Secondary-school classes and technology clubs need a small pipe-frame underwater ROV that pupils build themselves and then fly in a swimming pool. It must go ahead and astern, turn on the spot, dive and rise. It carries small objects on an open floor, shows its heading with a small bow light, and lets pupils read the water temperature at the surface on the school's multimeter.

The battery and hand box stay on the poolside. The box is designed separately and can be wired to suit the vehicle.

This is a cheap product: schools buy it from a class budget. The maker is a small school-kit workshop that works from stock lengths and shop goods. There is no money for moulds, and pupils assemble the kit with hand tools and a soldering iron. They must be able to change a damaged propeller themselves.

| Item | Target or limit |
|---|---|
| Volume | 150 kits a year |
| Size without tether | at most 320 long, 260 wide, 220 high (mm), to fit the storage crate |
| Dry mass without tether | at most 1.5 kg |
| Supply | 12 V, 7 Ah lead-acid battery; 23 W at full propulsion; 2 hours a charge |
| Surface connection | RJ45, eight contacts, 1.5 A each |
| Reach | 15 m of tether |
| Water | fresh, to 3 m deep |
| Speed ahead | at least 0.4 m/s |
| Payload | 30 g, weighed in water |
| Trim, unladen, near the surface | just buoyant, level within 5 degrees |
| Handling | 36 N, hauled by the tether or lifted by the frame |
| Fouled propeller | must not burn out a motor |

## Design

**What a pool session asks for**

The water loads are small and the handling loads are not. Thrust is a couple of newtons, while a pupil hauling on the tether or lifting the vehicle by a rail applies 36 N. The frame is therefore sized by hands. The motors are sized by the battery: 23 W at 12 V is 1.9 A for all propulsion.

**A frame that is allowed to flood**

I use 20 mm PVC pipe with a 2 mm wall, joined by ten bought elbows and four tees. A sealed frame would give free lift, but it has 32 sockets that could leak. Its 1.18 m of pipe holds 237 cm³, or 2.3 N of lift, which is ten times the buoyancy I want to spare. So the frame floods through a 6 mm vent in each elbow.

Push-fit joints would let the frame come apart again. Metric sockets are parallel, though, and at 20.2 mm they do not grip a 20 mm pipe dry. The joints are solvent-cemented. At 2 MPa, one holds π × 20 × 15.4 × 2, about 1,900 N. The price is a frame that cannot be dismantled.

The two side frames stand 136 mm apart. A low crossbar joins them at the stern, and a second one sits 82 mm above the bottom rails. A haul at the middle of the stern crossbar gives 36 × 136 / 4 = 1.2 N m. Over a section modulus of 464 mm³ that is 2.6 MPa.

**Three thrusters, four wire pairs**

The RJ45 plug has eight contacts, so there are four pairs. Two stern thrusters drive and steer, and a third dives. The last pair serves the light and the thermometer. A fourth thruster would take that pair and a third more current.

Strapped inside the frame, the stern thrusters would be protected, but their shafts would be only 82 mm apart. Outside, they are 191 mm apart. One pushing ahead and one astern then turn the vehicle with up to 2 × 1.7 N × 95 mm = 0.32 N m, more than twice as much.

Each motor is a 385-size brushed type driving a 42 mm propeller directly. Its winding gives 0.02 N m per ampere and has 6.5 ohms. Behind 2.5 ohms of tether it draws about 0.64 A. Less 0.07 A of idle current, that makes 0.011 N m against a rating of 0.012. The back voltage, 12 − 0.64 × 9 = 6.2 V, puts the speed near 3,000 rpm. I estimate 2 N of thrust each, which the motor's own bronze bushes carry. The guard leaves about 1.7 N of it.

A stalled motor would draw 12 / 9 = 1.3 A and heat its winding with 11.6 W. A fuse that passes normal running reacts too slowly to that. I therefore ask for a latching limiter in the hand box, set at 0.7 A for each motor. The winding then takes 0.7² × 6.5 = 3.2 W until the limiter trips.

**Keeping water out of a cheap motor**

A dry housing with a lip seal needs a machined seat and a true shaft. A film canister filled with soft wax needs two drilled holes. The wax surrounds the taped motor, buries the soldered terminals and bears on the shaft. A knot in the wires inside the can keeps any pull off the solder. The wax is the only shaft seal, so a motor that does fail is replaced together with its can.

**Holding round cans on round pipe**

A bought pipe saddle draws each can against its pipe over a 3 mm EPDM pad. The saddle's ears stand 4.8 mm clear of the pipe, so all of the screws' pull presses on the can and the pad. With the pad squeezed by 0.75 mm I estimate 60 N of clamping. At a friction of 0.4 on two faces that grips with about 50 N, against 2 N of thrust.

A 2 mm pipe wall is thin for a tapping screw. A 12 mm PVC rod inside the pipe gives each screw 8 mm of full thread and still lets water past. The taped motor lies within 0.15 mm of the can's wall and backs it under the strap.

**A guard that opens**

Bare, the stern propellers would be the vehicle's widest points, with nothing between their blades and a pupil's fingers. Each thruster therefore has a cage with 5 mm slots, and the blades turn at least 7 mm inside it. It is 64 mm across, or 66 mm with its tie, which makes the vehicle 257 mm wide.

A cage in one piece could not pass the 42 mm propeller and still fit the can's 36.5 mm mouth. So it is split lengthwise: two equal halves hook behind the can's flare, and two cable ties bind them.

Plastic net with 5 mm openings and 1.5 mm strands would block about 40% of the propeller's jet. The printed slats stand edge-on and block about a quarter, which I estimate costs 0.3 N of thrust. The halves are ABS, which is hardly denser than water, so the three guards take only 0.02 N of the spare lift.

**Floating level**

Lift goes high and weight goes low. Two pool-noodle floats, 62 mm across and 104 mm long, ride on 12 mm rails along the top. They displace 604 cm³ and weigh 18 g, so they lift 5.7 N. Four steel slugs of 59 g lie on the floor in sealed pipe. Shorter floats with no ballast could also balance the weight, but the vehicle would heel more easily.

Kits vary, so each vehicle is weighed in water before its slugs are sawn. One millimetre on all four slugs is 0.05 N. Later trim comes from the floats, which slide 12 mm either way.

A turned bush adapts each end of a float rail to its elbow. A 36 N lift at the middle of the rail's 128 mm clear length gives 1.15 N m, or 10 MPa in the 12 mm tube.

**Tether, lamp and thermometer**

The tether takes one round turn on the stern crossbar, under tape. Over 420 degrees of contact, at a friction of 0.3, about a ninth of a haul remains: 4 N out of 36. The tape is there to take that and spare the potted joint. The pairs fan out from a bottle cap filled with hot melt.

The fourth pair feeds a white LED through 470 ohms: (12 − 3.1) / 472 = 19 mA. A 10 kilohm thermistor lies across the LED. With the lamp off, a multimeter reads the thermistor plus 472 ohms.

**Stock lengths and shop goods**

Nineteen pieces of every kit are the same green pipe, sawn to seven lengths against a stop. Three of them also get two holes through one wall. The float rails, backing rods, floats and slugs are sawn too. The pads are cut from sheet and the floor is snipped from a roll of plastic net. Only the four rail bushes need a lathe, and 600 a year do not pay for a mould. The six guard halves are printed, standing on their grilles without supports. At about an hour each, 900 a year are work for one desktop printer, which the workshop needs for them. Fittings, canisters, motors, propellers and saddles are bought.

**Building and mending it**

The backing rods go in while their pipes are open. Pupils fit the frame dry, mark it, and cement each side flat on a board. Floats must be threaded on before the top elbows close their rails. The crossbars then join the sides, and the thrusters, floor, ballast and wiring follow. The plug is crimped last, after the tether has taken its turn.

To reach a propeller, pupils cut the guard's two ties and draw its halves apart; new ties close it again. A propeller sits between a drive nut and a lock nut, and comes off with two 5.5 mm spanners. Two screws release a thruster, but its wires must be cut and rejoined.

**Against the brief**

- Volume: 150 kits need no moulds, but the workshop must be asked whether it has the printer and the lathe.
- Size: met, at 288 × 257 × 196 mm against 320 × 260 × 220, guards included.
- Mass: met, at 1.3 kg against 1.5.
- Supply: 23 W is not shown, as 3 × 0.64 A × 12 V leaves no margin on an estimated current. If the measured one is higher, the propellers must be smaller. The lamp adds 0.2 W. The battery lasts 7 / 1.94 = 3.6 hours on paper, so 2 hours is met with room for an ageing battery.
- Connection: met, with 0.7 A at most on a contact against 1.5.
- Reach: met, 15 m.
- Speed: to be tested. If the whole 257 × 196 mm outline were solid, its drag at 0.4 m/s would be about 4.4 N, and two guarded thrusters give about 3.4 N standing still, less under way. The real frame is mostly open, but the tether adds drag. Drag and thrust at 0.4 m/s must be worked out, and the propellers changed if thrust falls short.
- Payload: to be tested. 30 g weighs 0.29 N in water, slightly more than the spare lift, so the vertical thruster must hold it up.
- Trim: to be tested; I estimate 0.21 N of buoyancy and 3 degrees.
- Depth of 3 m: to be tested. Each metre of hanging tether costs about 0.1 N and the foam shrinks under pressure, so from about 2 m down, or sooner, the vehicle sinks slowly when the switches are released. The lift lost at 3 m must be worked out against the upward thrust.
- Handling: the frame meets 36 N, at 10 MPa against about 50 for PVC. The grip of the tether's turn on wet tape is to be tested; if it slips, it needs a second turn.
- Fouled propeller: to be tested, and it depends on the limiter in the box.
- Propeller change: met on the bare thruster; to be tried by pupils with the guard to take off first.
- Manoeuvres: all are provided for; thrust with the propellers reversed, astern and rising, must be measured.
- Bow light and thermometer: both are wired; the box must have two sockets for the multimeter, and the light is to be judged from the poolside.
- Assembly: besides hand tools and a soldering iron, the wax and hot melt need heating; schools must be asked whether they can.
- Cost: not costed; parts and work must be priced against the class budget.

There are three weak spots, all still open. The guards are untried in water: before release, speed, trim and motor current must be tested with the guards on, as the limiter leaves only 0.06 A to spare. The vertical thruster sits 89 mm ahead of the frame's middle, and its 0.15 N m tips the bow in a dive; the angle must be worked out and put to the buyer, or the thruster moved aft. The life of the wax seal is unknown: a can must be run until it leaks, and the buyer asked whether that is long enough.

design.py (build123d, millimetres) builds the pieces and their assembly, and ends with product, the parts list, where each made piece names the folder of its shop programs. Its other words: bodies: what moves as one, the first standing still; joins: how the copies of a body hold; joints: a tree, each at 0 in the pose drawn; cables: drawn only; order: each copy with the way it comes from, and how far; show: about six seconds of the product at work; yearly: how many are made in a year; spec: the ratings, loads, sizes and flows of such a product; drives: what moves each axis; tools: tool points with their payload; balances: it walks, flies, swims or balances. Part 1 of 2:

FILE: design.py
"""Pipe-frame student ROV with three potted thrusters. x to starboard, y forward, z up."""
import functools
import math

from build123d import *


# Pipe and fittings
PIPE_D, PIPE_WALL = 20, 2
PIPE_BORE = PIPE_D - 2 * PIPE_WALL
FITTING_D, FITTING_REACH, ELBOW_BEND = 26, 28, 13.5
# Every socket is solvent-cemented. At 2 MPa one holds 1,900 N and 19 N m; a haul or lift at 3 g asks 18 N and 3 N m.
SOCKET_D, SOCKET_DEPTH, SOCKET_LEAD = 20.2, 16, 0.6  # ISO 727 cement socket for 20 mm pipe (20.1 to 20.3)
SOCKET_FLOOR = FITTING_REACH - SOCKET_DEPTH
THROAT_D, THROAT_TAPER, ELBOW_WALL = 18, 0.15, 3
VENT_D, VENT_CHAMFER, MOUTH_EDGE = 6, 0.5, 0.6

# Frame, on the pipes' centre lines; the rear uprights stand at y = 0
WIDTH, HEIGHT, RISER_HEIGHT = 136, 148, 82
STUB_SPAN, RISER_Y = 60, 124
FRONT_Y = RISER_Y + STUB_SPAN
UPRIGHT_L, CROSSBAR_L, BOTTOM_RAIL_L, RISER_L, STUB_L = (span - 2 * SOCKET_FLOOR for span in (HEIGHT, WIDTH, RISER_Y, RISER_HEIGHT, STUB_SPAN))

# Floats
FLOAT_RAIL_D, FLOAT_RAIL_WALL = 12, 1.5
FLOAT_RAIL_BORE = FLOAT_RAIL_D - 2 * FLOAT_RAIL_WALL
BUSH_SOCKET_D, BUSH_SOCKET_L, BUSH_CHAMFER = 12.2, 12, 0.5  # ISO 727 cement socket for 12 mm tube
BUSH_FLOOR = SOCKET_DEPTH - BUSH_SOCKET_L
FLOAT_RAIL_L = FRONT_Y - 2 * (SOCKET_FLOOR + BUSH_FLOOR)
FLOAT_D, FLOAT_L = 62, 104
FLOAT_Y = (FRONT_Y - FLOAT_L) / 2
FLOAT_BORE = 10  # the foam grips its rail

# Mesh floor and ties
MESH_PITCH, STRAND, MESH_T, MESH_CORNER = 17, 2, 2.5, 2  # lifted at 3 g, the ballast stresses the strands to 15 MPa
STRAND_CROWN = 0.3
MESH_COLUMNS, MESH_ROWS, MESH_STUB, MESH_Y = 11, 17, 8, 65
MESH_OPENING = MESH_PITCH - STRAND
WINDOW, WINDOW_Y = MESH_OPENING + MESH_PITCH + STRAND_CROWN, (3 - MESH_ROWS) / 2 * MESH_PITCH  # four openings snipped into one, under the tether's turn
MESH_W, MESH_L = ((strands - 1) * MESH_PITCH + 2 * MESH_STUB for strands in (MESH_COLUMNS, MESH_ROWS))
TIE_T, TIE_W, WIDE_TIE_W, TIE_HEAD, TIE_BEND = 1, 3.6, 4.8, 4.8, 0.6
MESH_TOP = TIE_T + MESH_T
BOTTOM_Z = MESH_TOP + FITTING_D / 2
TOP_Z, RAISED_Z, THRUSTER_Z = BOTTOM_Z + HEIGHT, BOTTOM_Z + RISER_HEIGHT, BOTTOM_Z + HEIGHT / 2
RAIL_TIE_Y, ELBOW_TIE_Y, CROSSBAR_TIE_X, BALLAST_TIE_Y = 78, 163, 8.6, 155

# Thruster can and cap, along the shaft from the can's bottom
CAN_D, CAN_L, CAN_WALL, CAN_EDGE, CAN_DRAFT = 30, 54, 0.8, 2, 0.2
MOUTH_D, FLARE_FROM, FLARE_TO = 36.5, 42, 51
FOOT_D, FOOT_H, FOOT_EDGE = 32.5, 4, 1.2
BEAD, BEAD_H, BEAD_RAMP = 0.3, 0.9, 0.1  # snap bead inside the mouth
CAP_D, CAP_T, CAP_SKIRT, CAP_BOSS_D, CAP_BOSS_H = 35.4, 1, 2.8, 6, 2
CAN_HOLE = 2.4
STRAP_AT = 31.5

# Motor of the 385 size, from its front face
MOTOR_AT = 49.5
MOTOR_D, MOTOR_L, MOTOR_WALL, MOTOR_BOSS_D, MOTOR_BOSS_H = 27.7, 37.8, 0.8, 10, 2.6
MOTOR_BORE = MOTOR_D - 2 * MOTOR_WALL
MOTOR_HOLE_D, MOTOR_HOLE_X = 2.5, 8.5
SHAFT_D, SHAFT_OUT, SHAFT_PLAY = 2.3, 9, 0.04
MOTOR_BUSH_D, MOTOR_BUSH_L, MOTOR_BUSH_IN = 6, 3, 1
MAGNET_BORE, MAGNET_L, MAGNET_ARC = 19, 24, 130
STACK_D, STACK_L, STACK_MID, POLES = 18.4, 18, -16, 5
CORE_D, TOOTH_W, SHOE_T, SLOT_W = 6, 2, 1.3, 1.6
COIL_T, COIL_FROM, COIL_TO = 1.3, 3.7, 7.3
COMMUTATOR_D, COMMUTATOR_L, COMMUTATOR_MID = 5.6, 5, -31.7
END_CAP_T, END_CAP_RIM = 2, 5
BRUSH_W, TERMINAL_X, TERMINAL_T, TERMINAL_OUT = 2.8, 9, 0.5, 4.4
TAPE_T = 0.2

# Coupler, nuts and propeller
COUPLER_AT, SLEEVE_D, SLEEVE_L, STUD_D, STUD_PITCH, STUD_L = 58, 3.6, 8, 3, 0.5, 18.5
COUPLER_BORE, COUPLER_DEPTH, RELIEF_D, RELIEF_W, COUPLER_CHAMFER = 2.35, 6.3, 2.3, 1, 0.3
NUT_AF, NUT_H, COLLAR_D, COLLAR_H = 5.5, 2.4, 4.6, 1.6
DRIVE_NUT_H = COLLAR_H + NUT_H
LOCK_NUT_H, INSERT_D, INSERT_TOP_D = 4, 5.2, 4.4  # ISO 10511
PRONG_W, PRONG_H, PRONG_PLAY = 1.6, 1.4, 0.2
PROP_D, PROP_PITCH, HUB_D, HUB_L, HUB_BORE = 42, 34, 7.5, 10, 3.2
BLADE_EDGE, BLADE_RAKE, HUB_DRAFT = 0.7, 3, 0.06
BLADE_ROWS = [(0, 10, 1.6), (4, 11, 1.6), (8, 16, 1.4), (12, 19, 1.2), (17, 18, 1), (22, 16, 0.8)]  # radius, chord, thickness
BLADE_PLAN = [(2, -2), (6, -4.2), (10, -7), (15, -7.2), (19.3, -4), (PROP_D / 2, 1), (19.5, 4.8), (15, 6.6), (10, 5.6), (6, 3.4), (2, 2)]
PROP_AT = COUPLER_AT + SLEEVE_L + DRIVE_NUT_H

# Guard round the propeller, in two halves
GUARD_D, GUARD_WALL, GUARD_BARS, GUARD_GAP = 64, 1.5, 28, 5
GUARD_FROM, GUARD_LIP_D, GUARD_SEAT_D, NECK_D, NECK_TO = 48, 33, 32, 40, 57
GRILLE_AT, GRILLE_T, GRILLE_D, SLAT_T, SLATS = 91, 4, 59, 1, 9
NECK_TIE_AT, RIM_TIE_AT = 50.7, 90.2

# Strap and pad
STRAP_T, STRAP_W, STRAP_BEND, SCREW_SPAN, STRAP_HOLE = 1.2, 11, 2, 48, 4.5
STRAP_R = CAN_D / 2 + 0.02
RIB_R, RIB_H = 3, 0.9
PAD_T, PAD_W, PAD_L, PAD_AT, PAD_SQUEEZE = 3, 18, 32, 10, 0.75
EAR_GAP = 4.8  # the clamp's take-up: a saddle 2.5 deeper and 1.1 of scatter in can, pad and saddle still leave 1.2
SCREW_D, SCREW_L, SCREW_POINT, SCREW_HEAD_D, SCREW_HEAD_H = 3.5, 19, 2.8, 6.6, 2.9  # ISO 7049 ST3.5
SCREW_HOLE, PILOT_D = 3.8, 2.7  # clearance in the pipe, pilot in the backing rod
BACKING_D, BACKING_L, CEMENT_T = 12, SCREW_SPAN + 14, 0.03
BACKING_OFFSET = (PIPE_BORE - BACKING_D) / 2 - CEMENT_T
THRUSTER_OFFSET = PIPE_D / 2 + PAD_T - PAD_SQUEEZE + CAN_D / 2
EAR_X = PIPE_D / 2 + EAR_GAP - THRUSTER_OFFSET

# Ballast and capsule
BALLAST_L, CAPSULE_L = 74, 20
SEAL_D, SEAL_SKIRT, SEAL_CROWN, SEAL_EDGE = 22, 7, 4, 3
# Flooded, with its leads and 30 kg/m3 floats, the vehicle is 0.21 N buoyant and level within 3 degrees. Each is weighed in water before its slugs are sawn and sealed in:
# 1 mm on all four is 0.05 N, and the tubes take up to 53 mm. Later trim is by the floats: 1 mm off both is 0.055 N, and they slide along their rails.
SLUG_D, SLUG_BORE, SLUG_L = 15, 5, 48  # the bore is a way for the lamp's wiring
SEAL_DEPTH = (BALLAST_L - SLUG_L) / 2
BALLAST_PITCH, BALLAST_X, BALLAST_Y, BALLAST_Z = 21.5, -5, 120, MESH_TOP + SEAL_D / 2
TRIM_X, TRIM_Y, TRIM_TURN, TRIM_TIE_AT = 35, 32, -5, 60
CAPSULE_X, CAPSULE_Y, CAPSULE_TURN, CAPSULE_D = 3, 77, 20, 24
TACK_D, TACK_H, TACK_Y, BARE_D, BARE_AT = 12, 6.5, MESH_Y + MESH_PITCH, 6, 6
BOOT_D, BOOT_TIP_D, BOOT_L, BOOT_RIBS, BED_DEPTH = 7.5, 5.6, 15, 5, 7

# Lamp, its resistor and the water thermistor, all on the brown pair
LEG_T, LEG_X = 0.5, 1.25
LAMP_D, LAMP_H, LAMP_FLANGE_D, LAMP_FLANGE_H, LAMP_LEG, LAMP_AT, RETURN_X = 5, 8.6, 5.8, 1, 4, -1, 5.5
RESISTOR_D, RESISTOR_BODY, RESISTOR_L, RESISTOR_AT = 2.4, 6.3, 9, -1
THERMISTOR_D, THERMISTOR_W, THERMISTOR_LEG, THERMISTOR_TILT, THERMISTOR_AT = 2.4, 4.4, 8, 30, 14

# Tether and wiring
TETHER_D, LEAD_D, WIRE_D, WIRE_LAY, WAY_PLAY = 4.5, 4.2, 0.9, 18, 0.2
WIRE_PITCH, WIRE_BEND = 1, 3.5
PAIR_D = 2 * WIRE_PITCH
KNOT_L, KNOT_W, KNOT_H = 6, 4, 3.6
RAIL_PAIR_ANGLE = 75
FLAG_D, FLAG_TIP_D, LONG_FLAG_L, SHORT_FLAG_L = 5, 3.2, 30, 9
CUP_D, CUP_H, CUP_WALL, CUP_EDGE, CUP_Y, CUP_HOLE_Z, POTTING_CROWN = 30, 12, 1.5, 1, 11, 7.5, 1.2
CUP_THREAD_Z, CUP_THREAD_R = 3.5, 0.8
PAIRS_RISE, PAIRS_FAN, PAIRS_OUT, MOUND_R, DRIP_R = 50, 9, 13, 4.6, 4
TURN_R, TURN_PITCH, TURN_OVERLAP, TURN_TAIL = 3 * TETHER_D, TETHER_D + WAY_PLAY, 30, 13  # the tether's round turn on the rear crossbar, under the tape
TURN_W = (1 + 2 * TURN_OVERLAP / 360) * TURN_PITCH
BAND_L, BAND_T, BAND_COVER = 44, TURN_R - (PIPE_D + TETHER_D) / 2, 0.4
TWIST_D, TWIST_OFFSET = 0.7, 4
PLUG_W, PLUG_H, PLUG_L, PLUG_Y = 11.7, 8, 21.5, -195  # RJ45, IEC 60603-7

X, Y, Z = Vector(1, 0, 0), Vector(0, 1, 0), Vector(0, 0, 1)
SIDES = (-1, 1)
UP = (Align.CENTER, Align.CENTER, Align.MIN)
DOWN = (Align.CENTER, Align.CENTER, Align.MAX)


def polar(radius, degrees):
    return Vector(radius * math.cos(math.radians(degrees)), radius * math.sin(math.radians(degrees)))


def turned(points):
    """A body of revolution about z through (radius, z) corners."""
    with BuildPart() as body:
        with BuildSketch(Plane.XZ):
            Polygon(*points, align=None)
        revolve(axis=Axis.Z)
    return body.part


# ---------------------------------------------------------------- frame

def socket(way):
    """The room for a pipe's end and its cement in a fitting, with its lead-in."""
    r = SOCKET_D / 2
    room = turned([(0, SOCKET_FLOOR), (r, SOCKET_FLOOR), (r, FITTING_REACH - SOCKET_LEAD), (r + SOCKET_LEAD, FITTING_REACH), (0, FITTING_REACH)])
    return Plane((0, 0, 0), x_dir=Z, z_dir=way).location * room


def throat(way, past):
    """The tapered bore behind a socket, reaching past the fitting's centre."""
    r = THROAT_D / 2
    tip = r - THROAT_TAPER * (1 + past / SOCKET_FLOOR)
    return Plane((0, 0, 0), x_dir=Z, z_dir=way).location * turned([(0, -past), (tip, -past), (r, SOCKET_FLOOR), (0, SOCKET_FLOOR)])


def elbow_sweep(d):
    with BuildPart() as bend:
        with BuildLine():
            FilletPolyline((FITTING_REACH, 0), (0, 0), (0, FITTING_REACH), radius=ELBOW_BEND)
        with BuildSketch(Plane.YZ.offset(FITTING_REACH)):
            Circle(d / 2)
        sweep()
    return bend.part


def elbow_bore(way):
    """One leg's bore: straight up to the mitre, and rounded off along the outside of the bend."""
    with BuildPart() as bore:
        add(throat(way, SOCKET_FLOOR))
        add(elbow_sweep(FITTING_D - 2 * ELBOW_WALL), mode=Mode.INTERSECT)
        split(bisect_by=Plane((0, 0, 0), z_dir=2 * way - X - Y))
        add(socket(way))
    return bore.part


def mouth_edges(body):
    return [edge for face in body.faces().filter_by(GeomType.PLANE) for edge in face.edges()]


def make_elbow():
    """A plumbing elbow; the vent that lets the frame flood and drain is drilled and deburred at assembly."""
    crown = Vector(ELBOW_BEND, ELBOW_BEND) + polar(ELBOW_BEND + FITTING_D / 2, 225)
    with BuildPart() as elbow:
        add(elbow_sweep(FITTING_D))
        fillet(mouth_edges(elbow), MOUTH_EDGE)
        add(elbow_bore(X), mode=Mode.SUBTRACT)
        add(elbow_bore(Y), mode=Mode.SUBTRACT)
        with Locations(Plane(crown, z_dir=-X - Y)):
            CounterSinkHole(VENT_D / 2, VENT_D / 2 + 1.5 * VENT_CHAMFER, 2 * ELBOW_WALL, 90)
    return elbow.part


def make_tee():
    branch = Plane((0, 0, 0), x_dir=Z, z_dir=Y)
    with BuildPart() as tee:
        Cylinder(FITTING_D / 2, 2 * FITTING_REACH, rotation=(0, 90, 0))
        with BuildSketch(branch):
            Circle(FITTING_D / 2)
        extrude(amount=FITTING_REACH)
        fillet(mouth_edges(tee), MOUTH_EDGE)
        for room in (throat(X, 0), throat(-X, 0), socket(X), socket(-X), socket(Y)):
            add(room, mode=Mode.SUBTRACT)
        with Locations(branch):
            Cone(THROAT_D / 2 - 3 * THROAT_TAPER, THROAT_D / 2 - 2 * THROAT_TAPER, SOCKET_FLOOR, align=UP, mode=Mode.SUBTRACT)
    return tee.part


def tube(length, d=PIPE_D, bore=PIPE_BORE, strap_holes=False):
    with BuildPart() as pipe:
        with BuildSketch():
            Circle(d / 2)
            Circle(bore / 2, mode=Mode.SUBTRACT)
        extrude(amount=length)
        if strap_holes:
            with BuildSketch(Plane.YZ):
                with Locations((0, length / 2)), GridLocations(0, SCREW_SPAN, 1, 2):
                    Circle(SCREW_HOLE / 2)
            extrude(amount=d, mode=Mode.SUBTRACT)
    return pipe.part


def make_thruster_upright():
    return tube(UPRIGHT_L, strap_holes=True)


def make_front_upright():
    return tube(UPRIGHT_L)


def make_rear_crossbar():
    return tube(CROSSBAR_L)


def make_raised_crossbar():
    return tube(CROSSBAR_L, strap_holes=True)


def make_bottom_rail():
    return tube(BOTTOM_RAIL_L)


def make_riser():
    return tube(RISER_L)


def make_stub():
    return tube(STUB_L)


def make_float_rail():
    return tube(FLOAT_RAIL_L, FLOAT_RAIL_D, FLOAT_RAIL_BORE)


def make_rail_bush():
    with BuildPart() as bush:
        Cylinder(PIPE_D / 2, SOCKET_DEPTH, align=UP)
        chamfer(bush.edges().filter_by(GeomType.CIRCLE).sort_by(Axis.Z)[0], BUSH_CHAMFER)
        with Locations((0, 0, SOCKET_DEPTH)):
            CounterBoreHole(FLOAT_RAIL_BORE / 2, BUSH_SOCKET_D / 2, BUSH_SOCKET_L)
            Cone(BUSH_SOCKET_D / 2, BUSH_SOCKET_D / 2 + BUSH_CHAMFER, BUSH_CHAMFER, align=DOWN, mode=Mode.SUBTRACT)
    return bush.part


def make_float():
    return tube(FLOAT_L, FLOAT_D, FLOAT_BORE)


def mesh_opening(size):
    """The room between strands, whose flanks are crowned."""
    r = (MESH_T ** 2 / 4 + STRAND_CROWN ** 2) / (2 * STRAND_CROWN)
    with BuildSketch(Plane.XY.offset(MESH_T / 2)) as waist:
        RectangleRounded(size, size, MESH_CORNER)
    with BuildPart() as opening:
        with BuildSketch():
            RectangleRounded(size + 2 * STRAND_CROWN, size + 2 * STRAND_CROWN, MESH_CORNER + STRAND_CROWN)
        extrude(amount=MESH_T)
        with BuildSketch(Plane.XZ):
            with Locations((size / 2 + r, MESH_T / 2)):
                Circle(r)
        sweep(path=waist.wire(), mode=Mode.SUBTRACT)
    return opening.part


@functools.cache
def make_mesh():
    """Extruded square net, snipped off the roll between two strands."""
    with BuildPart() as mesh:
        Box(MESH_W, MESH_L, MESH_T, align=UP)
        with GridLocations(MESH_PITCH, MESH_PITCH, MESH_COLUMNS + 1, MESH_ROWS + 1):
            add(mesh_opening(MESH_OPENING), mode=Mode.SUBTRACT)
        with BuildSketch():
            with Locations((0, WINDOW_Y)):
                RectangleRounded(WINDOW, WINDOW, MESH_CORNER)
        extrude(amount=MESH_T, mode=Mode.SUBTRACT)
    return mesh.part


# ---------------------------------------------------------------- thruster

def can_radius(z):
    return CAN_D / 2 + (z - STRAP_AT) * math.tan(math.radians(CAN_DRAFT))


def can_body(wall=0):
    """The can's outside, or with wall the room in it, which has the snap bead."""
    mouth = MOUTH_D / 2 - wall
    with BuildPart() as body:
        with BuildSketch(Plane.XZ) as section:
            with BuildLine():
                side = Polyline((0, CAN_L), (0, wall), (can_radius(wall) - wall, wall), (can_radius(FLARE_FROM) - wall, FLARE_FROM))
                TangentArc(side @ 1, (mouth - 0.05, FLARE_TO), tangent=side % 1)
                lip = [(mouth, CAN_L - BEAD_H - BEAD_RAMP), (mouth - BEAD, CAN_L - BEAD_H), (mouth - BEAD, CAN_L)] if wall else [(mouth, CAN_L)]
                Polyline((mouth - 0.05, FLARE_TO), *lip, (0, CAN_L))
            make_face()
            fillet(section.vertices().group_by(Axis.Y)[0].sort_by(Axis.X)[-1], CAN_EDGE - wall)
        revolve(axis=Axis.Z)
    return body.part


def make_can():
    """A film canister; the holes in its bottom and its cap are drilled at assembly. The strap pinches its waist onto the taped motor; foot and flare cannot pass it."""
    with BuildPart() as can:
        Cylinder(FOOT_D / 2, FOOT_H, align=UP)
        fillet(can.edges().filter_by(GeomType.CIRCLE), FOOT_EDGE)
        add(can_body())
        add(can_body(CAN_WALL), mode=Mode.SUBTRACT)
        Hole(CAN_HOLE / 2)
    return can.part


def make_cap():
    """Its flange lies on the can's rim at z = 0; the skirt's barb snaps under the bead."""
    barb = MOUTH_D / 2 - CAN_WALL
    neck = barb - BEAD
    inside = neck - CAP_T
    with BuildPart() as cap:
        add(turned([(0, CAP_T + CAP_BOSS_H), (CAP_BOSS_D / 3, CAP_T + CAP_BOSS_H), (CAP_BOSS_D / 2, CAP_T), (CAP_D / 2 - 0.2, CAP_T), (CAP_D / 2, 0),
                    (neck, 0), (neck, -BEAD_H), (barb, -BEAD_H - BEAD_RAMP), (neck - 0.1, -CAP_SKIRT), (inside + 0.1, -CAP_SKIRT), (inside, 0),
                    (CAP_BOSS_D / 3, 0), (0, CAP_BOSS_H)]))
        Hole(CAN_HOLE / 2)
    return cap.part


def make_motor_shell():
    with BuildPart() as shell:
        Cylinder(MOTOR_D / 2, MOTOR_L, align=DOWN)
        fillet(shell.edges().sort_by(Axis.Z)[-1], MOTOR_WALL)
        Cylinder(MOTOR_BOSS_D / 2, MOTOR_BOSS_H, align=UP)
        with Locations((0, 0, -MOTOR_WALL)):
            Cylinder(MOTOR_BORE / 2, MOTOR_L, align=DOWN, mode=Mode.SUBTRACT)
        with Locations((0, 0, -MOTOR_BUSH_IN)):
            Cylinder(MOTOR_BUSH_D / 2, MOTOR_BUSH_L, align=UP, mode=Mode.SUBTRACT)
        Hole(SHAFT_D / 2 + 0.3)
        with PolarLocations(MOTOR_HOLE_X, 2):
            Hole(MOTOR_HOLE_D / 2)
    return shell.part


def make_motor_magnet():
    with BuildPart() as magnet:
        with BuildSketch(Plane.XZ.rotated((0, 0, -MAGNET_ARC / 2))):
            with Locations(((MOTOR_BORE + MAGNET_BORE) / 4, STACK_MID)):
                Rectangle((MOTOR_BORE - MAGNET_BORE) / 2, MAGNET_L)
        revolve(axis=Axis.Z, revolution_arc=MAGNET_ARC)
    return magnet.part


def make_motor_bush():
    return tube(MOTOR_BUSH_L, MOTOR_BUSH_D, SHAFT_D + SHAFT_PLAY)


def make_motor_end_cap():
    with BuildPart() as cap:
        with Locations((0, 0, -MOTOR_L)):
            Cylinder(MOTOR_BORE / 2, END_CAP_RIM, align=UP)
            Cylinder(MOTOR_BOSS_D / 2, MOTOR_BOSS_H, align=DOWN)
        with Locations((0, 0, END_CAP_T - MOTOR_L)):
            Cylinder(MOTOR_BORE / 2 - END_CAP_T, END_CAP_RIM, align=UP, mode=Mode.SUBTRACT)
            Cylinder(MOTOR_BUSH_D / 2, MOTOR_BUSH_L, align=DOWN, mode=Mode.SUBTRACT)
            with PolarLocations(TERMINAL_X, 2):
                Box(TERMINAL_T, BRUSH_W, END_CAP_T, align=DOWN, mode=Mode.SUBTRACT)
    return cap.part


def make_motor_brush():
    """Solder terminal, leaf and carbon in one."""
    foot, top = -MOTOR_L - TERMINAL_OUT, COMMUTATOR_MID + BRUSH_W / 2
    with BuildPart() as brush:
        with BuildSketch(Plane.XZ):
            with Locations((TERMINAL_X, foot)):
                Rectangle(TERMINAL_T, top - foot, align=(Align.CENTER, Align.MIN))
            with Locations((COMMUTATOR_D / 2 + 0.02, top)):
                Rectangle(BRUSH_W, BRUSH_W, align=(Align.MIN, Align.MAX))
                Rectangle(TERMINAL_X - COMMUTATOR_D / 2, TERMINAL_T, align=(Align.MIN, Align.MAX))
        extrude(amount=BRUSH_W / 2, both=True)
    return brush.part


def make_motor_armature():
    """Shaft, thrust collars and the five-pole stack."""
    tail, tip = END_CAP_T - MOTOR_L, CAN_L + CAP_T + SHAFT_OUT - MOTOR_AT
    with BuildPart() as armature:
        with BuildSketch(Plane.XY.offset(STACK_MID)):
            Circle(STACK_D / 2)
            Circle(STACK_D / 2 - SHOE_T, mode=Mode.SUBTRACT)
            with PolarLocations(STACK_D / 2, POLES, start_angle=180 / POLES):
                Rectangle(3 * SHOE_T, SLOT_W, mode=Mode.SUBTRACT)
            with PolarLocations(0, POLES):
                Rectangle((STACK_D - SHOE_T) / 2, TOOTH_W, align=(Align.MIN, Align.CENTER))
            Circle(CORE_D / 2)
        extrude(amount=STACK_L / 2, both=True)
        with Locations((0, 0, tip)):
            Cylinder(SHAFT_D / 2, tip - tail + MOTOR_BUSH_L - 0.2, align=DOWN)
        with Locations((0, 0, -MOTOR_BUSH_IN - 0.6), (0, 0, tail + 0.6)):
            Cylinder(SHAFT_D, 1)
    return armature.part


def make_motor_coil():
    with BuildPart() as coil:
        with BuildSketch(Plane.YZ.offset(COIL_FROM)):
            with Locations((0, STACK_MID)):
                RectangleRounded(TOOTH_W + 2 * COIL_T, STACK_L + 2 * COIL_T, COIL_T)
                Rectangle(TOOTH_W, STACK_L, mode=Mode.SUBTRACT)
        extrude(amount=COIL_TO - COIL_FROM)
    return coil.part


def make_motor_commutator():
    with BuildPart() as commutator:
        with BuildSketch(Plane.XY.offset(COMMUTATOR_MID)):
            Circle(COMMUTATOR_D / 2)
            Circle(SHAFT_D / 2, mode=Mode.SUBTRACT)
            with PolarLocations(COMMUTATOR_D / 2, POLES):
                Rectangle(1, 0.3, mode=Mode.SUBTRACT)
        extrude(amount=COMMUTATOR_L / 2, both=True)
    return commutator.part


def make_motor_tape():  # keeps the wax out of the motor's holes; the taped shell is within 0.15 of the can's wall and backs it under the strap
    r, boss = MOTOR_D / 2, MOTOR_BOSS_D / 2
    return turned([(r, -MOTOR_L), (r + TAPE_T, -MOTOR_L), (r + TAPE_T, TAPE_T), (boss, TAPE_T), (boss, 0), (r, 0)])


def wire_solid(path):
    """The room that one wire takes in wax or hot melt, which close tight round it."""
    with BuildPart() as wire:
        with BuildSketch(Plane(path @ 0, z_dir=path % 0)):
            Circle(WIRE_D / 2)
        sweep(path=path)
    return wire.part


def can_wires():
    """A pair's two wires, from outside the can through the knot to the motor's terminals."""
    level = MOTOR_AT - MOTOR_L - TERMINAL_OUT + WIRE_D
    return [Wire(FilletPolyline((s * WIRE_PITCH / 2, 0, -1), (s * WIRE_PITCH / 2, 0, level), (s * (TERMINAL_X - TERMINAL_T / 2), 0, level), radius=WIRE_BEND).edges()) for s in SIDES]


def knot_body():
    with BuildPart() as knot:
        with BuildSketch(Plane.XY.offset(CAN_WALL)):
            SlotOverall(KNOT_L, KNOT_W)
        extrude(amount=KNOT_H)
        fillet(knot.edges().filter_by(Axis.Z, reverse=True), WIRE_D)
    return knot.part


def make_lead_knot():  # an overhand knot on the can's floor keeps any pull off the solder; drawn as a bead
    with BuildPart() as knot:
        add(knot_body())
        with GridLocations(WIRE_PITCH, 0, 2, 1):
            Hole(WIRE_D / 2, CAN_L)
    return knot.part


@functools.cache
def make_wax():  # fills the can, and bears on the shaft and on both wires
    back, wires = MOTOR_AT - MOTOR_L, [wire_solid(path) for path in can_wires()]
    skirt = MOUTH_D / 2 - CAN_WALL - BEAD - CAP_T
    with BuildPart() as wax:
        add(can_body(CAN_WALL))
        split(bisect_by=Plane.XY.offset(CAN_L - CAP_SKIRT), keep=Keep.BOTTOM)
        add(turned([(0, CAN_L - CAP_SKIRT), (skirt + 0.1, CAN_L - CAP_SKIRT), (skirt, CAN_L), (CAP_BOSS_D / 3, CAN_L), (0, CAN_L + CAP_BOSS_H)]))
        with Locations((0, 0, back)):
            Cylinder(MOTOR_D / 2 + TAPE_T, MOTOR_L + TAPE_T, align=UP, mode=Mode.SUBTRACT)
            with PolarLocations(TERMINAL_X, 2):
                Box(TERMINAL_T, BRUSH_W, TERMINAL_OUT, align=DOWN, mode=Mode.SUBTRACT)
        with Locations((0, 0, back - MOTOR_BOSS_H)):
            Cylinder(MOTOR_BOSS_D / 2, MOTOR_L + 2 * MOTOR_BOSS_H, align=UP, mode=Mode.SUBTRACT)
        with Locations((0, 0, MOTOR_AT)):
            Cylinder(SHAFT_D / 2, CAN_L, align=UP, mode=Mode.SUBTRACT)
        add([knot_body(), *wires], mode=Mode.SUBTRACT)
    return wax.part


def make_coupler():
    """Its bore takes the 2.3 mm motor shaft; the stud has an M3 thread."""
    r, stud, c, end = SLEEVE_D / 2, STUD_D / 2, COUPLER_CHAMFER, SLEEVE_L + STUD_L
    point = COUPLER_DEPTH + COUPLER_BORE / 2 / math.tan(math.radians(59))
    return turned([(COUPLER_BORE / 2, 0), (r, 0), (r, SLEEVE_L), (RELIEF_D / 2, SLEEVE_L), (RELIEF_D / 2, SLEEVE_L + RELIEF_W), (stud, SLEEVE_L + RELIEF_W),
                   (stud, end - c), (stud - c, end), (0, end), (0, point), (COUPLER_BORE / 2, COUPLER_DEPTH)])


def make_drive_nut():
    """Its collar bridges the thread's relief and seats on the coupler's shoulder; two prongs drive the propeller by the slot in the hub."""
    with BuildPart() as nut:
        Cylinder(COLLAR_D / 2, COLLAR_H, align=UP)
        with BuildSketch(Plane.XY.offset(COLLAR_H)):
            RegularPolygon(NUT_AF / 2, 6, major_radius=False)
        extrude(amount=NUT_H + PRONG_H)
        with Locations((0, 0, DRIVE_NUT_H)), GridLocations(0, NUT_AF + PRONG_W, 1, 2):  # leaves two prongs
            Box(2 * NUT_AF, NUT_AF, PRONG_H, align=UP, mode=Mode.SUBTRACT)
        with Locations((0, 0, DRIVE_NUT_H + PRONG_H)):
            CounterBoreHole(STUD_D / 2, HUB_BORE / 2, PRONG_H)
    return nut.part


def make_lock_nut():
    """Its nylon insert keeps it on both ways round. To change a propeller it is undone against a spanner on the drive nut."""
    r, corner = NUT_AF / 2, NUT_AF / 2 / math.cos(math.radians(30)) + 0.1
    with BuildPart() as nut:
        with BuildSketch():
            RegularPolygon(r, 6, major_radius=False)
        extrude(amount=NUT_H)
        add(turned([(STUD_D / 2, 0), (r - 0.1, 0), (corner, 0.35), (corner, NUT_H - 0.35), (r - 0.1, NUT_H), (STUD_D / 2, NUT_H)]), mode=Mode.INTERSECT)
        add(turned([(STUD_D / 2, NUT_H), (INSERT_D / 2, NUT_H), (INSERT_D / 2, LOCK_NUT_H - 0.4), (INSERT_TOP_D / 2, LOCK_NUT_H), (STUD_D / 2, LOCK_NUT_H)]))
    return nut.part


def blade_angle(radius):
    return math.degrees(math.atan(PROP_PITCH / (2 * math.pi * max(radius, HUB_D / 2))))


def blade_plane(radius):
    """Across the blade at that radius, with x along the chord of a left-hand helix."""
    chord = polar(1, -blade_angle(radius))
    return Plane((radius, 0, HUB_L / 2 + radius * math.tan(math.radians(BLADE_RAKE))), x_dir=(0, chord.X, chord.Y), z_dir=X)


def blade():
    edge = BLADE_EDGE / 2
    with BuildPart() as body:
        for radius, chord, thickness in BLADE_ROWS:
            with BuildSketch(blade_plane(radius)):
                with BuildLine():
                    Polyline((-chord / 2, edge), (-chord / 2, -edge), (chord / 2, -edge), (chord / 2, edge))
                    ThreePointArc((chord / 2, edge), (0, thickness - edge), (-chord / 2, edge))
                make_face()
        loft()
        with BuildSketch():
            with BuildLine():
                Spline(*BLADE_PLAN)
                Line(BLADE_PLAN[-1], BLADE_PLAN[0])
            make_face()
        extrude(amount=HUB_L, dir=Z, mode=Mode.INTERSECT)
    return body.part


def hub_bore():
    return turned([(0, 0), (HUB_BORE / 2 + 2 * HUB_DRAFT, 0), (HUB_BORE / 2, HUB_L), (0, HUB_L)])


def make_propeller():
    with BuildPart() as propeller:
        end = HUB_D / 2 - HUB_DRAFT
        add(turned([(0, 0), (end, 0), (HUB_D / 2, HUB_L / 2), (end, HUB_L), (0, HUB_L)]), rotation=(0, 0, 90))
        with PolarLocations(0, 2):
            add(blade())
        add(hub_bore(), mode=Mode.SUBTRACT)
        Box(HUB_D + 1, PRONG_W + PRONG_PLAY, PRONG_H + PRONG_PLAY, align=UP, mode=Mode.SUBTRACT)  # drive slot
    return propeller.part


def make_guard_half():
    """Half of the cage that keeps fingers out of the blades, printed standing on its grille. Its lip hooks behind the can's flare."""
    r, neck, mouth, seat, back = GUARD_D / 2, NECK_D / 2, MOUTH_D / 2, CAN_L + CAP_T, GRILLE_AT + GRILLE_T
    inside = r - GUARD_WALL
    with BuildPart() as guard:
        add(turned([(GUARD_LIP_D / 2, GUARD_FROM), (mouth - 0.05, FLARE_TO), (mouth, CAN_L), (mouth, seat), (GUARD_SEAT_D / 2, seat),
                    (inside, seat + inside - GUARD_SEAT_D / 2), (inside, GRILLE_AT), (0, GRILLE_AT), (0, back), (r, back),
                    (r, NECK_TO + r - neck), (neck, NECK_TO), (neck, GUARD_FROM)]))
        with BuildSketch(Plane.XY.offset(NECK_TO + 1)):  # slots between the bars
            with PolarLocations(0, GUARD_BARS):
                Polygon(*[(k * r, side * k * GUARD_GAP / 2) for k, side in ((0.5, -1), (1.1, -1), (1.1, 1), (0.5, 1))], align=None)
        extrude(amount=GRILLE_AT - NECK_TO - 3, mode=Mode.SUBTRACT)
        with BuildSketch(Plane.XY.offset(GRILLE_AT)):  # slots between the slats
            Circle(GRILLE_D / 2)
            with GridLocations(0, GUARD_GAP + SLAT_T, 1, SLATS):
                Rectangle(GUARD_D, SLAT_T, mode=Mode.SUBTRACT)
            Rectangle(2 * SLAT_T, GUARD_D, mode=Mode.SUBTRACT)
        extrude(amount=GRILLE_T, mode=Mode.SUBTRACT)
        split(bisect_by=Plane.YZ)
    return guard.part


def guard_tie(d):
    """A tie drawn tight round both halves of a guard, with its head toward the frame."""
    with BuildPart() as tie:
        add(tube(TIE_W, d + 2 * TIE_T, d))
        with Locations((-(d + TIE_T) / 2, 0, TIE_W / 2)):
            Box(TIE_HEAD, TIE_HEAD + 1, TIE_W + 2.2, align=(Align.MAX, Align.CENTER, Align.CENTER))
    return tie.part


def make_neck_tie():
    return guard_tie(NECK_D)


def make_rim_tie():
    return guard_tie(GUARD_D)


def strap_form(grow, width):
    """All that lies under the strap's inner face (grow = 0) or its outer face (grow = STRAP_T)."""
    r, ear, end, spine = STRAP_R + grow, EAR_X + grow, SCREW_SPAN / 2 + STRAP_W, STRAP_R + RIB_H - RIB_R
    with BuildPart() as form:
        with BuildSketch() as section:
            with BuildLine():
                Polyline((0, r), (ear, r), (ear, end), (EAR_X - STRAP_W, end), (EAR_X - STRAP_W, -end), (ear, -end), (ear, -r), (0, -r))
                ThreePointArc((0, -r), (r, 0), (0, r))
            make_face()
            fillet([v for v in section.vertices() if abs(v.X - ear) < 0.01 and abs(v.Y) < r + 0.01], STRAP_BEND + STRAP_T - grow)
        extrude(amount=width / 2, both=True)
        with BuildLine():  # the stiffening rib runs down both legs into the ears
            Line((ear - 0.5, spine), (0, spine))
            ThreePointArc((0, spine), (spine, 0), (0, -spine))
            Line((0, -spine), (ear - 0.5, -spine))
        with BuildSketch(Plane((ear - 0.5, spine, 0), x_dir=-Y, z_dir=X)):
            Circle(RIB_R + grow)
        sweep()
    return form.part


def make_strap():
    """A two-hole pipe saddle. Its ears stand clear of the pipe, so that all the screws' pull goes into can and pad; each carries 30 N, at 95 MPa."""
    with BuildPart() as strap:
        add(strap_form(STRAP_T, 2 * STRAP_W))
        add(strap_form(0, 2 * STRAP_W), mode=Mode.SUBTRACT)
        with BuildSketch(Plane.YZ):
            SlotCenterToCenter(SCREW_SPAN, STRAP_W)
            with GridLocations(SCREW_SPAN, 0, 2, 1):
                Circle(STRAP_HOLE / 2, mode=Mode.SUBTRACT)
        extrude(amount=CAN_D, both=True, mode=Mode.INTERSECT)
    return strap.part


def make_pad():
    """Stuck to the pipe with contact adhesive. It is the clamp's spring: squeezed by a quarter it presses with 60 N, and grips with about 50 N against 2 N of thrust."""
    with BuildPart() as pad:
        Box(PAD_L, PAD_W, PAD_T, align=(Align.MIN, Align.CENTER, Align.MIN))
    return pad.part


def make_backing_rod():
    """The nut for both screws of a strap, cemented to the pipe's inner wall while two pins through the holes line it up; the pipe floods past it.
    Each screw has 8 mm of full thread in it and strips at 1,300 N; a knock of 36 N on the thruster presses the holes with 5 MPa."""
    with BuildPart() as rod:
        Cylinder(BACKING_D / 2, BACKING_L)
        with BuildSketch(Plane.YZ):
            with GridLocations(0, SCREW_SPAN, 1, 2):
                Circle(PILOT_D / 2)
        extrude(amount=BACKING_D, both=True, mode=Mode.SUBTRACT)
    return rod.part


def make_strap_screw():
    """Pan-head tapping screw. It is driven half a turn past the point where the can is gripped, and can be taken up again when the pad has set."""
    r, head = SCREW_D / 2, SCREW_HEAD_D / 2
    with BuildPart() as screw:
        add(turned([(0, -SCREW_L), (r / 5, -SCREW_L), (r, SCREW_POINT - SCREW_L), (r, 0), (head, 0), (head, SCREW_HEAD_H), (0, SCREW_HEAD_H)]))
        fillet(screw.edges().filter_by(GeomType.CIRCLE).sort_by(Axis.Z)[-1], 1.2)
        with Locations((0, 0, SCREW_HEAD_H)), PolarLocations(0, 2, angular_range=180):
            Box(SCREW_D, 0.8, SCREW_HEAD_H / 2, align=DOWN, mode=Mode.SUBTRACT)
    return screw.part


# ---------------------------------------------------------------- ballast, wiring and ties

def make_ballast_tube():
    return tube(BALLAST_L)


def make_ballast_slug():
    return tube(SLUG_L, SLUG_D, SLUG_BORE)


def make_capsule():
    return tube(CAPSULE_L)


def make_lamp():
    with BuildPart() as lamp:
        Cylinder(LAMP_FLANGE_D / 2, LAMP_FLANGE_H, align=UP)
        Cylinder(LAMP_D / 2, LAMP_H - LAMP_D / 2, align=UP)
        with Locations((0, 0, LAMP_H - LAMP_D / 2)):
            Sphere(LAMP_D / 2)
        with GridLocations(2 * LEG_X, 0, 2, 1):
            Box(LEG_T, LEG_T, LAMP_LEG, align=DOWN)
    return lamp.part


def make_lamp_resistor():
    with BuildPart() as resistor:
        with Locations((0, 0, -RESISTOR_L / 2)):
            Cylinder(RESISTOR_D / 2, RESISTOR_BODY)
            fillet(resistor.edges().filter_by(GeomType.CIRCLE), RESISTOR_D / 4)
            Cylinder(LEG_T / 2, RESISTOR_L)
    return resistor.part


def make_thermistor():
    """Its legs' ends stand across the wires at z = 0, and lean forward to bring the bead within 1.5 mm of the water."""
    knee = Vector(-WIRE_D, 0)
    bead = knee + polar(THERMISTOR_LEG, 90 + THERMISTOR_TILT)
    with BuildPart() as thermistor:
        for side in SIDES:
            with BuildSketch(Plane.YZ.offset(side * LEG_X)):
                with Locations(knee):
                    Rectangle(2 * WIRE_D, LEG_T, align=(Align.MIN, Align.CENTER))
                with Locations((knee + bead) / 2):
                    SlotCenterToCenter(THERMISTOR_LEG, LEG_T, rotation=90 + THERMISTOR_TILT)
            extrude(amount=LEG_T / 2, both=True)
        with BuildSketch(Plane.XY.offset(bead.Y)):
            with Locations((0, bead.X)):
                SlotOverall(THERMISTOR_W, THERMISTOR_D)
            split(bisect_by=Plane.XZ.offset(-bead.X))
        revolve(axis=Axis((0, bead.X, bead.Y), X))
    return thermistor.part


def straight(x, start, end):
    """A wire's way along a tube's axis."""
    return Edge.make_line((x, 0, start), (x, 0, end))


def brown_wires():
    """The brown pair in the starboard tube's rear seal: one wire ends on the resistor, the other is soldered to a core of the black lead."""
    return [Wire([Edge.make_spline([(s * WIRE_PITCH / 2, 0, SEAL_CROWN + 1), (s * LEG_X, 0, 0)], [-Z, -Z]), straight(s * LEG_X, 0, end)])
            for s, end in ((1, RESISTOR_AT), (-1, RESISTOR_AT - RESISTOR_L))]


def seal_cores():
    """The black lead's two cores, from the end of its jacket to the white-brown wire and to the resistor."""
    return [straight(s * LEG_X, -SEAL_DEPTH, RESISTOR_AT - RESISTOR_L) for s in SIDES]


def capsule_cores():
    """The black lead's two cores, from the thermistor's legs to the end of its jacket."""
    return [straight(s * LEG_X, THERMISTOR_AT - LEG_T / 2, BED_DEPTH - SEAL_CROWN) for s in SIDES]


def capsule_wires():
    """The lamp's feed and return, from the thermistor's legs out of the capsule."""
    return [straight(s * LEG_X, THERMISTOR_AT + LEG_T / 2, CAPSULE_L + SEAL_CROWN + 1) for s in SIDES]


def lamp_return():
    """Into the front seal, to the lamp's cathode."""
    level = LAMP_AT - LAMP_LEG + WIRE_D
    return Wire(FilletPolyline((RETURN_X, 0, SEAL_CROWN + 1), (RETURN_X, 0, level), (LEG_X + LEG_T / 2, 0, level), radius=WIRE_BEND).edges())


def seal(*rooms):
    """Hot melt in and over a tube's end, which lies at z = 0, and round the parts and wires that are bedded in it."""
    with BuildPart() as blob:
        with BuildSketch(Plane.XZ) as section:
            with BuildLine():
                crown = RadiusArc((0, SEAL_CROWN), (SEAL_D / 2, SEAL_CROWN / 2), SEAL_D * 1.5)
                Polyline(crown @ 1, (SEAL_D / 2, -SEAL_SKIRT / 2), (PIPE_D / 2 + 0.2, -SEAL_SKIRT), (PIPE_D / 2, -SEAL_SKIRT), (PIPE_D / 2, 0),
                         (PIPE_BORE / 2, 0), (PIPE_BORE / 2, -SEAL_DEPTH), (0, -SEAL_DEPTH), crown @ 0)
            make_face()
            fillet(section.vertices().group_by(Axis.X)[-1], SEAL_EDGE)
        revolve(axis=Axis.Z)
        for room in rooms:
            add(room, mode=Mode.SUBTRACT)
    return blob.part


def make_lead_seal():
    with BuildPart() as blob:
        add(seal())
        Hole(LEAD_D / 2, BALLAST_L)
    return blob.part


def make_pair_seal():
    return seal(Pos(LEG_X, 0, RESISTOR_AT) * make_lamp_resistor(), *(wire_solid(path) for path in brown_wires() + seal_cores()))


def bundle_seal(port):
    """The seals of the three ballast tubes, run together."""
    with BuildPart() as seals:
        with Locations((-BALLAST_PITCH, 0)):
            add(port)
        with Locations((0, 0), (BALLAST_PITCH, 0)):
            add(seal(), rotation=(0, 0, 90))
    return seals.part


def make_rear_bundle_seal():
    return bundle_seal(seal(wire_solid(straight(-LEG_X, SEAL_CROWN, -SEAL_DEPTH))))


def make_front_bundle_seal():
    return bundle_seal(seal(Pos(0, 0, LAMP_AT) * make_lamp(), wire_solid(straight(-LEG_X, LAMP_AT - LAMP_LEG, -SEAL_DEPTH)), wire_solid(lamp_return())))


def capsule_barrel():
    with BuildPart() as barrel:
        with BuildSketch(Plane.XZ) as section:
            with BuildLine():
                aft = RadiusArc((SEAL_D / 2, -SEAL_CROWN / 2), (0, -SEAL_CROWN), SEAL_D * 1.5)
                fore = RadiusArc((0, CAPSULE_L + SEAL_CROWN), (SEAL_D / 2, CAPSULE_L + SEAL_CROWN / 2), SEAL_D * 1.5)
                ThreePointArc(fore @ 1, (CAPSULE_D / 2, CAPSULE_L / 2), aft @ 0)
                Line(aft @ 1, fore @ 0)
            make_face()
            fillet(section.vertices().group_by(Axis.X)[-1], SEAL_EDGE)
        revolve(axis=Axis.Z)
    return barrel.part


@functools.cache
def make_capsule_potting():
    """Hot melt fills the capsule and coats it, but for a bare spot underneath, where it lay."""
    with BuildPart() as potting:
        add(capsule_barrel())
        with Locations((0, 0, BED_DEPTH - SEAL_CROWN)):
            Cylinder(BOOT_D / 2, 2 * BED_DEPTH, align=DOWN, mode=Mode.SUBTRACT)
        with Locations(Plane((0, (PIPE_D - PIPE_WALL) / 2, BARE_AT), z_dir=Y)):
            Cylinder(BARE_D / 2, CAPSULE_D, align=UP, mode=Mode.SUBTRACT)
        for room in (make_capsule(), Pos(0, 0, THERMISTOR_AT) * make_thermistor(), *(wire_solid(path) for path in capsule_cores() + capsule_wires())):
            add(room, mode=Mode.SUBTRACT)
    return potting.part


def make_capsule_tack():
    """More hot melt, run in from below round a knot of the mesh and onto the bare spot, keys the capsule to it."""
    with BuildPart() as tack:
        Cylinder(TACK_D / 2, TACK_H, align=UP)
        with Locations((0, MESH_Y - TACK_Y, TIE_T)):
            add(make_mesh(), mode=Mode.SUBTRACT)
        for piece in (make_capsule_potting(), make_capsule()):
            add(Pos(0, -TACK_Y) * CAPSULE * piece, mode=Mode.SUBTRACT)
    return tack.part


def make_boot():
    """Ribbed strain relief; z = 0 lies at the crown of the potting that it is bedded in."""
    with BuildPart() as boot:
        Cone(BOOT_D / 2, BOOT_TIP_D / 2, BOOT_L, align=UP)
        Cylinder(BOOT_D / 2, BED_DEPTH, align=DOWN)
        for rib in range(1, BOOT_RIBS + 1):
            with BuildSketch(Plane.XY.offset(rib * BOOT_L / (BOOT_RIBS + 1))):
                Circle(BOOT_D)
                Circle(BOOT_TIP_D / 2 - 0.1, mode=Mode.SUBTRACT)
            extrude(amount=0.4, both=True, mode=Mode.SUBTRACT)
        Hole(LEAD_D / 2)
    return boot.part


def make_breakout_cup():
    """A bottle cap. A notch is snipped down from its rim, so that the finished harness is laid in from above."""
    with BuildPart() as cup:
        Cylinder(CUP_D / 2, CUP_H, align=UP)
        fillet(cup.edges().sort_by(Axis.Z)[0], CUP_EDGE)
        with Locations((0, 0, CUP_H)):
            Hole(CUP_D / 2 - CUP_WALL, CUP_H - CUP_WALL)
        with Locations((0, 0, CUP_THREAD_Z)):  # its thread keys the potting in; drawn as a ring
            Torus(CUP_D / 2 - CUP_WALL, CUP_THREAD_R)
        with BuildSketch(Plane.XZ):
            with Locations((0, CUP_H)):
                SlotCenterToCenter(2 * (CUP_H - CUP_HOLE_Z), TETHER_D + WAY_PLAY, rotation=90)
        extrude(amount=CUP_D, mode=Mode.SUBTRACT)
    return cup.part


def pairs_way(distance, rise=PAIRS_RISE):
    """A point on the way of the pairs, from where they turn upward in the cup."""
    way = polar(distance, rise)
    return Vector(0, CUP_D / 7 + way.X, CUP_HOLE_Z + way.Y)


def cup_wires(column, row):
    """One of the four pairs, from above the potting down to the end of the tether's jacket."""
    shifts = [Vector((column + s / 2) * WIRE_PITCH, 0, row * WIRE_D) for s in SIDES]
    way = (pairs_way(PAIRS_OUT, PAIRS_RISE + row * PAIRS_FAN), pairs_way(0), Vector(0, 0, CUP_HOLE_Z))
    return [Wire(FilletPolyline(*(at + shift for at in way), radius=WIRE_BEND).edges()) for shift in shifts]


def make_potting():
    r = CUP_D / 2 - CUP_WALL
    wires = [wire_solid(path) for column in SIDES for row in SIDES for path in cup_wires(column, row)]
    with BuildPart() as potting:
        with BuildSketch(Plane.XZ):
            with BuildLine():
                Polyline((0, CUP_H + POTTING_CROWN), (0, CUP_WALL), (r, CUP_WALL), (r, CUP_H))
                TangentArc((0, CUP_H + POTTING_CROWN), (r, CUP_H), tangent=X)
            make_face()
        revolve(axis=Axis.Z)
        with Locations(pairs_way(CUP_H - CUP_HOLE_Z + 1)):  # the mound where the pairs come out
            Sphere(MOUND_R)
        with BuildSketch(Plane.XZ.offset(CUP_D / 2 - CUP_WALL / 2)):  # the run over the rim, down round the tether and into the mesh
            with Locations((0, -MESH_TOP)):
                RectangleRounded(2 * DRIP_R, MESH_TOP + CUP_H + POTTING_CROWN + 0.5, DRIP_R - 1, align=(Align.CENTER, Align.MIN))
            split(bisect_by=Plane.YZ)
        revolve(axis=Axis((0, CUP_WALL / 2 - CUP_D / 2, 0), Z))
        add(make_breakout_cup(), mode=Mode.SUBTRACT)
        with Locations((0, MESH_Y - CUP_Y, -MESH_T)):
            add(make_mesh(), mode=Mode.SUBTRACT)
        with BuildSketch(Plane.XZ):  # the jacket ends in the middle, so that no water runs up the tether
            with Locations((0, CUP_HOLE_Z)):
                Circle(TETHER_D / 2)
        extrude(amount=CUP_D, mode=Mode.SUBTRACT)
        add(wires, mode=Mode.SUBTRACT)
    return potting.part


def tether_turn():
    """The tether's way once round the rear crossbar (along x), from aft over the top to forward over the top."""
    start = Plane((-TURN_W / 2, 0, 0), x_dir=Z.rotate(Axis.X, TURN_OVERLAP), z_dir=X)
    coil = start * Edge.make_helix(TURN_PITCH, TURN_W, TURN_R, lefthand=True)
    return [Edge.make_line(coil @ 0 - (coil % 0) * TURN_TAIL, coil @ 0), coil, Edge.make_line(coil @ 1, coil @ 1 + (coil % 1) * TURN_TAIL)]


def make_tape_band():
    """Tape under and over the tether's round turn; a tie on each side keeps the turn together.
    The turn takes a haul on the tether into the crossbar, and leaves a ninth of it to the tape, so that the potting carries none."""
    cover = TETHER_D + 2 * BAND_COVER
    hump = TURN_W + cover
    with BuildPart() as band:
        with BuildSketch():
            with Locations((0, PIPE_D / 2)):
                Rectangle(BAND_L, BAND_T, align=(Align.CENTER, Align.MIN))
                Rectangle(hump, TURN_R - PIPE_D / 2, align=(Align.CENTER, Align.MIN))
            with Locations((0, TURN_R)):
                SlotOverall(hump, cover)
        revolve(axis=Axis.X)
        way = Wire(tether_turn())
        with BuildSketch(Plane(way @ 0, z_dir=way % 0)):
            Circle(TETHER_D / 2)
        sweep(path=way, mode=Mode.SUBTRACT)
    return band.part


def taut(rounds, grow):
    """The outline of a band drawn taut over (x, y, radius) rounds, listed anticlockwise."""
    normals = []
    for (x0, y0, r0), (x1, y1, r1) in zip(rounds, rounds[1:] + rounds[:1]):
        normals.append(math.degrees(math.atan2(y1 - y0, x1 - x0) - math.acos((r0 - r1) / math.hypot(x1 - x0, y1 - y0))))
    with BuildSketch() as outline:
        with BuildLine():
            arcs = [CenterArc((x, y), r + grow, normals[k - 1], (normals[k] - normals[k - 1]) % 360) for k, (x, y, r) in enumerate(rounds)]
            for k, arc in enumerate(arcs):
                Line(arcs[k - 1] @ 1, arc @ 0)
        make_face()
    return outline.sketch


def cable_tie(rounds, strands, width, head_angle, tail):
    """A tie drawn tight over rounds and under the mesh's strands; x runs across, y up from the floor."""
    sole = STRAND / 2 - STRAND_CROWN
    under = [(strands[0] - sole, TIE_T + TIE_BEND, TIE_BEND), (strands[-1] + sole, TIE_T + TIE_BEND, TIE_BEND)]
    x, y, r = rounds[0]
    head = Plane(Vector(x, y) + polar(r + TIE_T / 4, head_angle), x_dir=Z, z_dir=polar(1, head_angle))
    with BuildPart() as tie:
        with BuildSketch():
            add(taut(under + rounds, TIE_T))
            add(taut(under + rounds, 0), mode=Mode.SUBTRACT)
        extrude(amount=width / 2, both=True)
        with BuildSketch(head):
            RectangleRounded(width + 2.2, TIE_HEAD + 1, 1.2)
        extrude(amount=TIE_HEAD)
        fillet(tie.faces().filter_by(head).sort_by(Axis(head.origin, head.z_dir))[-1].edges(), 1)
        with Locations(head):
            Box(width, TIE_T, TIE_HEAD + tail, align=UP)
    return tie.part


def pipe_and_pair(z, angle):
    """The rounds of a pipe with a wire pair lying along it."""
    pair = Vector(0, z) + polar((PIPE_D + PAIR_D) / 2, angle)
    return [(0, z, PIPE_D / 2), (pair.X, pair.Y, PAIR_D / 2), (0, z, PIPE_D / 2)]


def make_rail_tie():
    return cable_tie(pipe_and_pair(BOTTOM_Z, RAIL_PAIR_ANGLE), [0], TIE_W, 20, 4)


def make_elbow_tie():
    return cable_tie([(0, BOTTOM_Z, FITTING_D / 2)], [0], TIE_W, 150, 2)


def make_crossbar_tie():
    edge = MESH_Y - (MESH_ROWS - 1) / 2 * MESH_PITCH + STUB_SPAN
    return cable_tie([(0, BOTTOM_Z, PIPE_D / 2 + BAND_T)], [edge], TIE_W, 65, 1)

def make_ballast_tie():
    rounds = [(BALLAST_X + side * BALLAST_PITCH, BALLAST_Z, PIPE_D / 2) for side in (1, -1)]
    return cable_tie(rounds, [-MESH_PITCH, MESH_PITCH], WIDE_TIE_W, 20, 2)


def make_trim_tie():
    strand = 2 * MESH_PITCH - TRIM_X - polar(TRIM_TIE_AT, 90 + TRIM_TURN).X
    return cable_tie([(0, BALLAST_Z, PIPE_D / 2)], [strand - WAY_PLAY, strand + WAY_PLAY], WIDE_TIE_W, 30, 1)


def make_wire_twist():
    # Soft round wire about the black lead and a strand (at x = 0), closed by a twisted eye; drawn square
    lead = (TWIST_OFFSET, MESH_TOP + LEAD_D / 2 + WAY_PLAY, LEAD_D / 2 + WAY_PLAY)
    rounds = [(-STRAND / 2, TIE_T + MESH_T / 2 + 0.2, MESH_T / 2 + 0.2), (STRAND, TIE_T + MESH_T / 2, MESH_T / 2), lead]
    with BuildPart() as twist:
        with BuildSketch():
            add(taut(rounds, TWIST_D))
            add(taut(rounds, 0), mode=Mode.SUBTRACT)
            with Locations(Vector(lead[:2]) + polar(lead[2] + 2.5, 20)):
                Circle(2.3)
                Circle(2.3 - TWIST_D, mode=Mode.SUBTRACT)
        extrude(amount=TWIST_D / 2, both=True)
    return twist.part


def wire_flag(length):
    """Adhesive cloth tape wound tight round a pair, to mark it."""
    bore, tip, r = (WIRE_PITCH + WIRE_D) / 2, FLAG_TIP_D / 2, FLAG_D / 2
    return turned([(bore, 0), (tip, 0), (r, length / 3), (r, 2 * length / 3), (tip, length), (bore, length)])


def make_long_flag():
    return wire_flag(LONG_FLAG_L)


def make_short_flag():
    return wire_flag(SHORT_FLAG_L)


def make_tether_plug():
    with BuildPart() as plug:
        Box(PLUG_W, PLUG_L, PLUG_H, align=(Align.CENTER, Align.MAX, Align.MIN))
        with BuildSketch(Plane.YZ):  # latch
            Polygon((-PLUG_L, PLUG_H), (2 - PLUG_L, PLUG_H), (-6, PLUG_H + 2.4), (-6, PLUG_H + 3.2), (-PLUG_L, PLUG_H + 1), align=None)
        extrude(amount=1.6, both=True)
        with Locations((0, -PLUG_L, 0)), GridLocations(1.02, 0, 8, 1):  # contact slots
            Box(0.5, 3, 1, align=(Align.CENTER, Align.MIN, Align.MIN), mode=Mode.SUBTRACT)
        with BuildSketch(Plane.XZ):
            with Locations((0, PLUG_H / 2)):
                Circle(TETHER_D / 2)
        extrude(amount=PLUG_L / 2, mode=Mode.SUBTRACT)
    return plug.part


# ---------------------------------------------------------------- places

def along(at, way, x_dir=None):
    """A piece's z along way."""
    return Plane(at, x_dir=x_dir or (X if abs(way.X) < 0.9 else Y), z_dir=way).location


def between(start, way, x_dir=None):
    """A pipe that leaves the fitting centred at start."""
    return along(start + way * SOCKET_FLOOR, way, x_dir)


def fitting(at, first, second):
    return Plane(at, x_dir=first, z_dir=first.cross(second)).location


def node(side, y, z):
    return Vector(side * WIDTH / 2, y, z)


def on_floor(x, y, across):
    """A tie's plane, standing on the floor."""
    return Plane((x, y, 0), x_dir=across, z_dir=across.cross(Z)).location


def thruster(pipe_centre, out, shaft):
    return along(pipe_centre + out * THRUSTER_OFFSET - shaft * STRAP_AT, shaft, out)


def ends(place, length):
    """Both ends of a tube, with z pointing outward."""
    return [place * Rot(180, 0, 0), place * Pos(0, 0, length)]


ELBOWS = [fitting(node(s, y, z), a, b) for s in SIDES for y, z, a, b in (
    (-STUB_SPAN, BOTTOM_Z, X * -s, Y), (FRONT_Y, BOTTOM_Z, Z, -Y), (0, TOP_Z, Y, -Z), (FRONT_Y, TOP_Z, -Y, -Z), (RISER_Y, RAISED_Z, X * -s, -Z))]
AXES = ("port", "starboard", "vertical")
THRUSTERS = [*(thruster(node(s, 0, THRUSTER_Z), X * s, -Y) for s in SIDES), thruster(Vector(0, RISER_Y, RAISED_Z), Y, Z)]
BLADE_TURNS = (-35, 7, 100)
MOTORS = [place * Pos(0, 0, MOTOR_AT) for place in THRUSTERS]
ROTORS = [place * Rot(0, 0, turn) for place, turn in zip(THRUSTERS, BLADE_TURNS)]
ARMATURES = [place * Pos(0, 0, MOTOR_AT) for place in ROTORS]
BALLAST = [*(along((BALLAST_X + k * BALLAST_PITCH, BALLAST_Y, BALLAST_Z), Y) for k in (-1, 0, 1)),
           Pos(TRIM_X, TRIM_Y, BALLAST_Z) * Rot(0, 0, TRIM_TURN) * along((0, 0, 0), Y)]
CAPSULE = Pos(CAPSULE_X, CAPSULE_Y, MESH_TOP + CAPSULE_D / 2) * Rot(0, 0, CAPSULE_TURN) * along((0, 0, 0), Y)
TUBE_ENDS = [ends(place, BALLAST_L) for place in BALLAST]
BOOT = CAPSULE * Rot(180, 0, 0) * Pos(0, 0, SEAL_CROWN)
CUP = Pos(0, CUP_Y, MESH_TOP)
BAND = Pos(0, -STUB_SPAN, BOTTOM_Z)
RAIL_TIES = [on_floor(s * WIDTH / 2, RAIL_TIE_Y, X * -s) for s in SIDES]
TRIM_TIE = Pos(TRIM_X, TRIM_Y) * Rot(0, 0, TRIM_TURN) * on_floor(0, TRIM_TIE_AT, X)
TWISTS = [on_floor(MESH_PITCH, 6, X), on_floor(-3 * MESH_PITCH, 40, -X)]
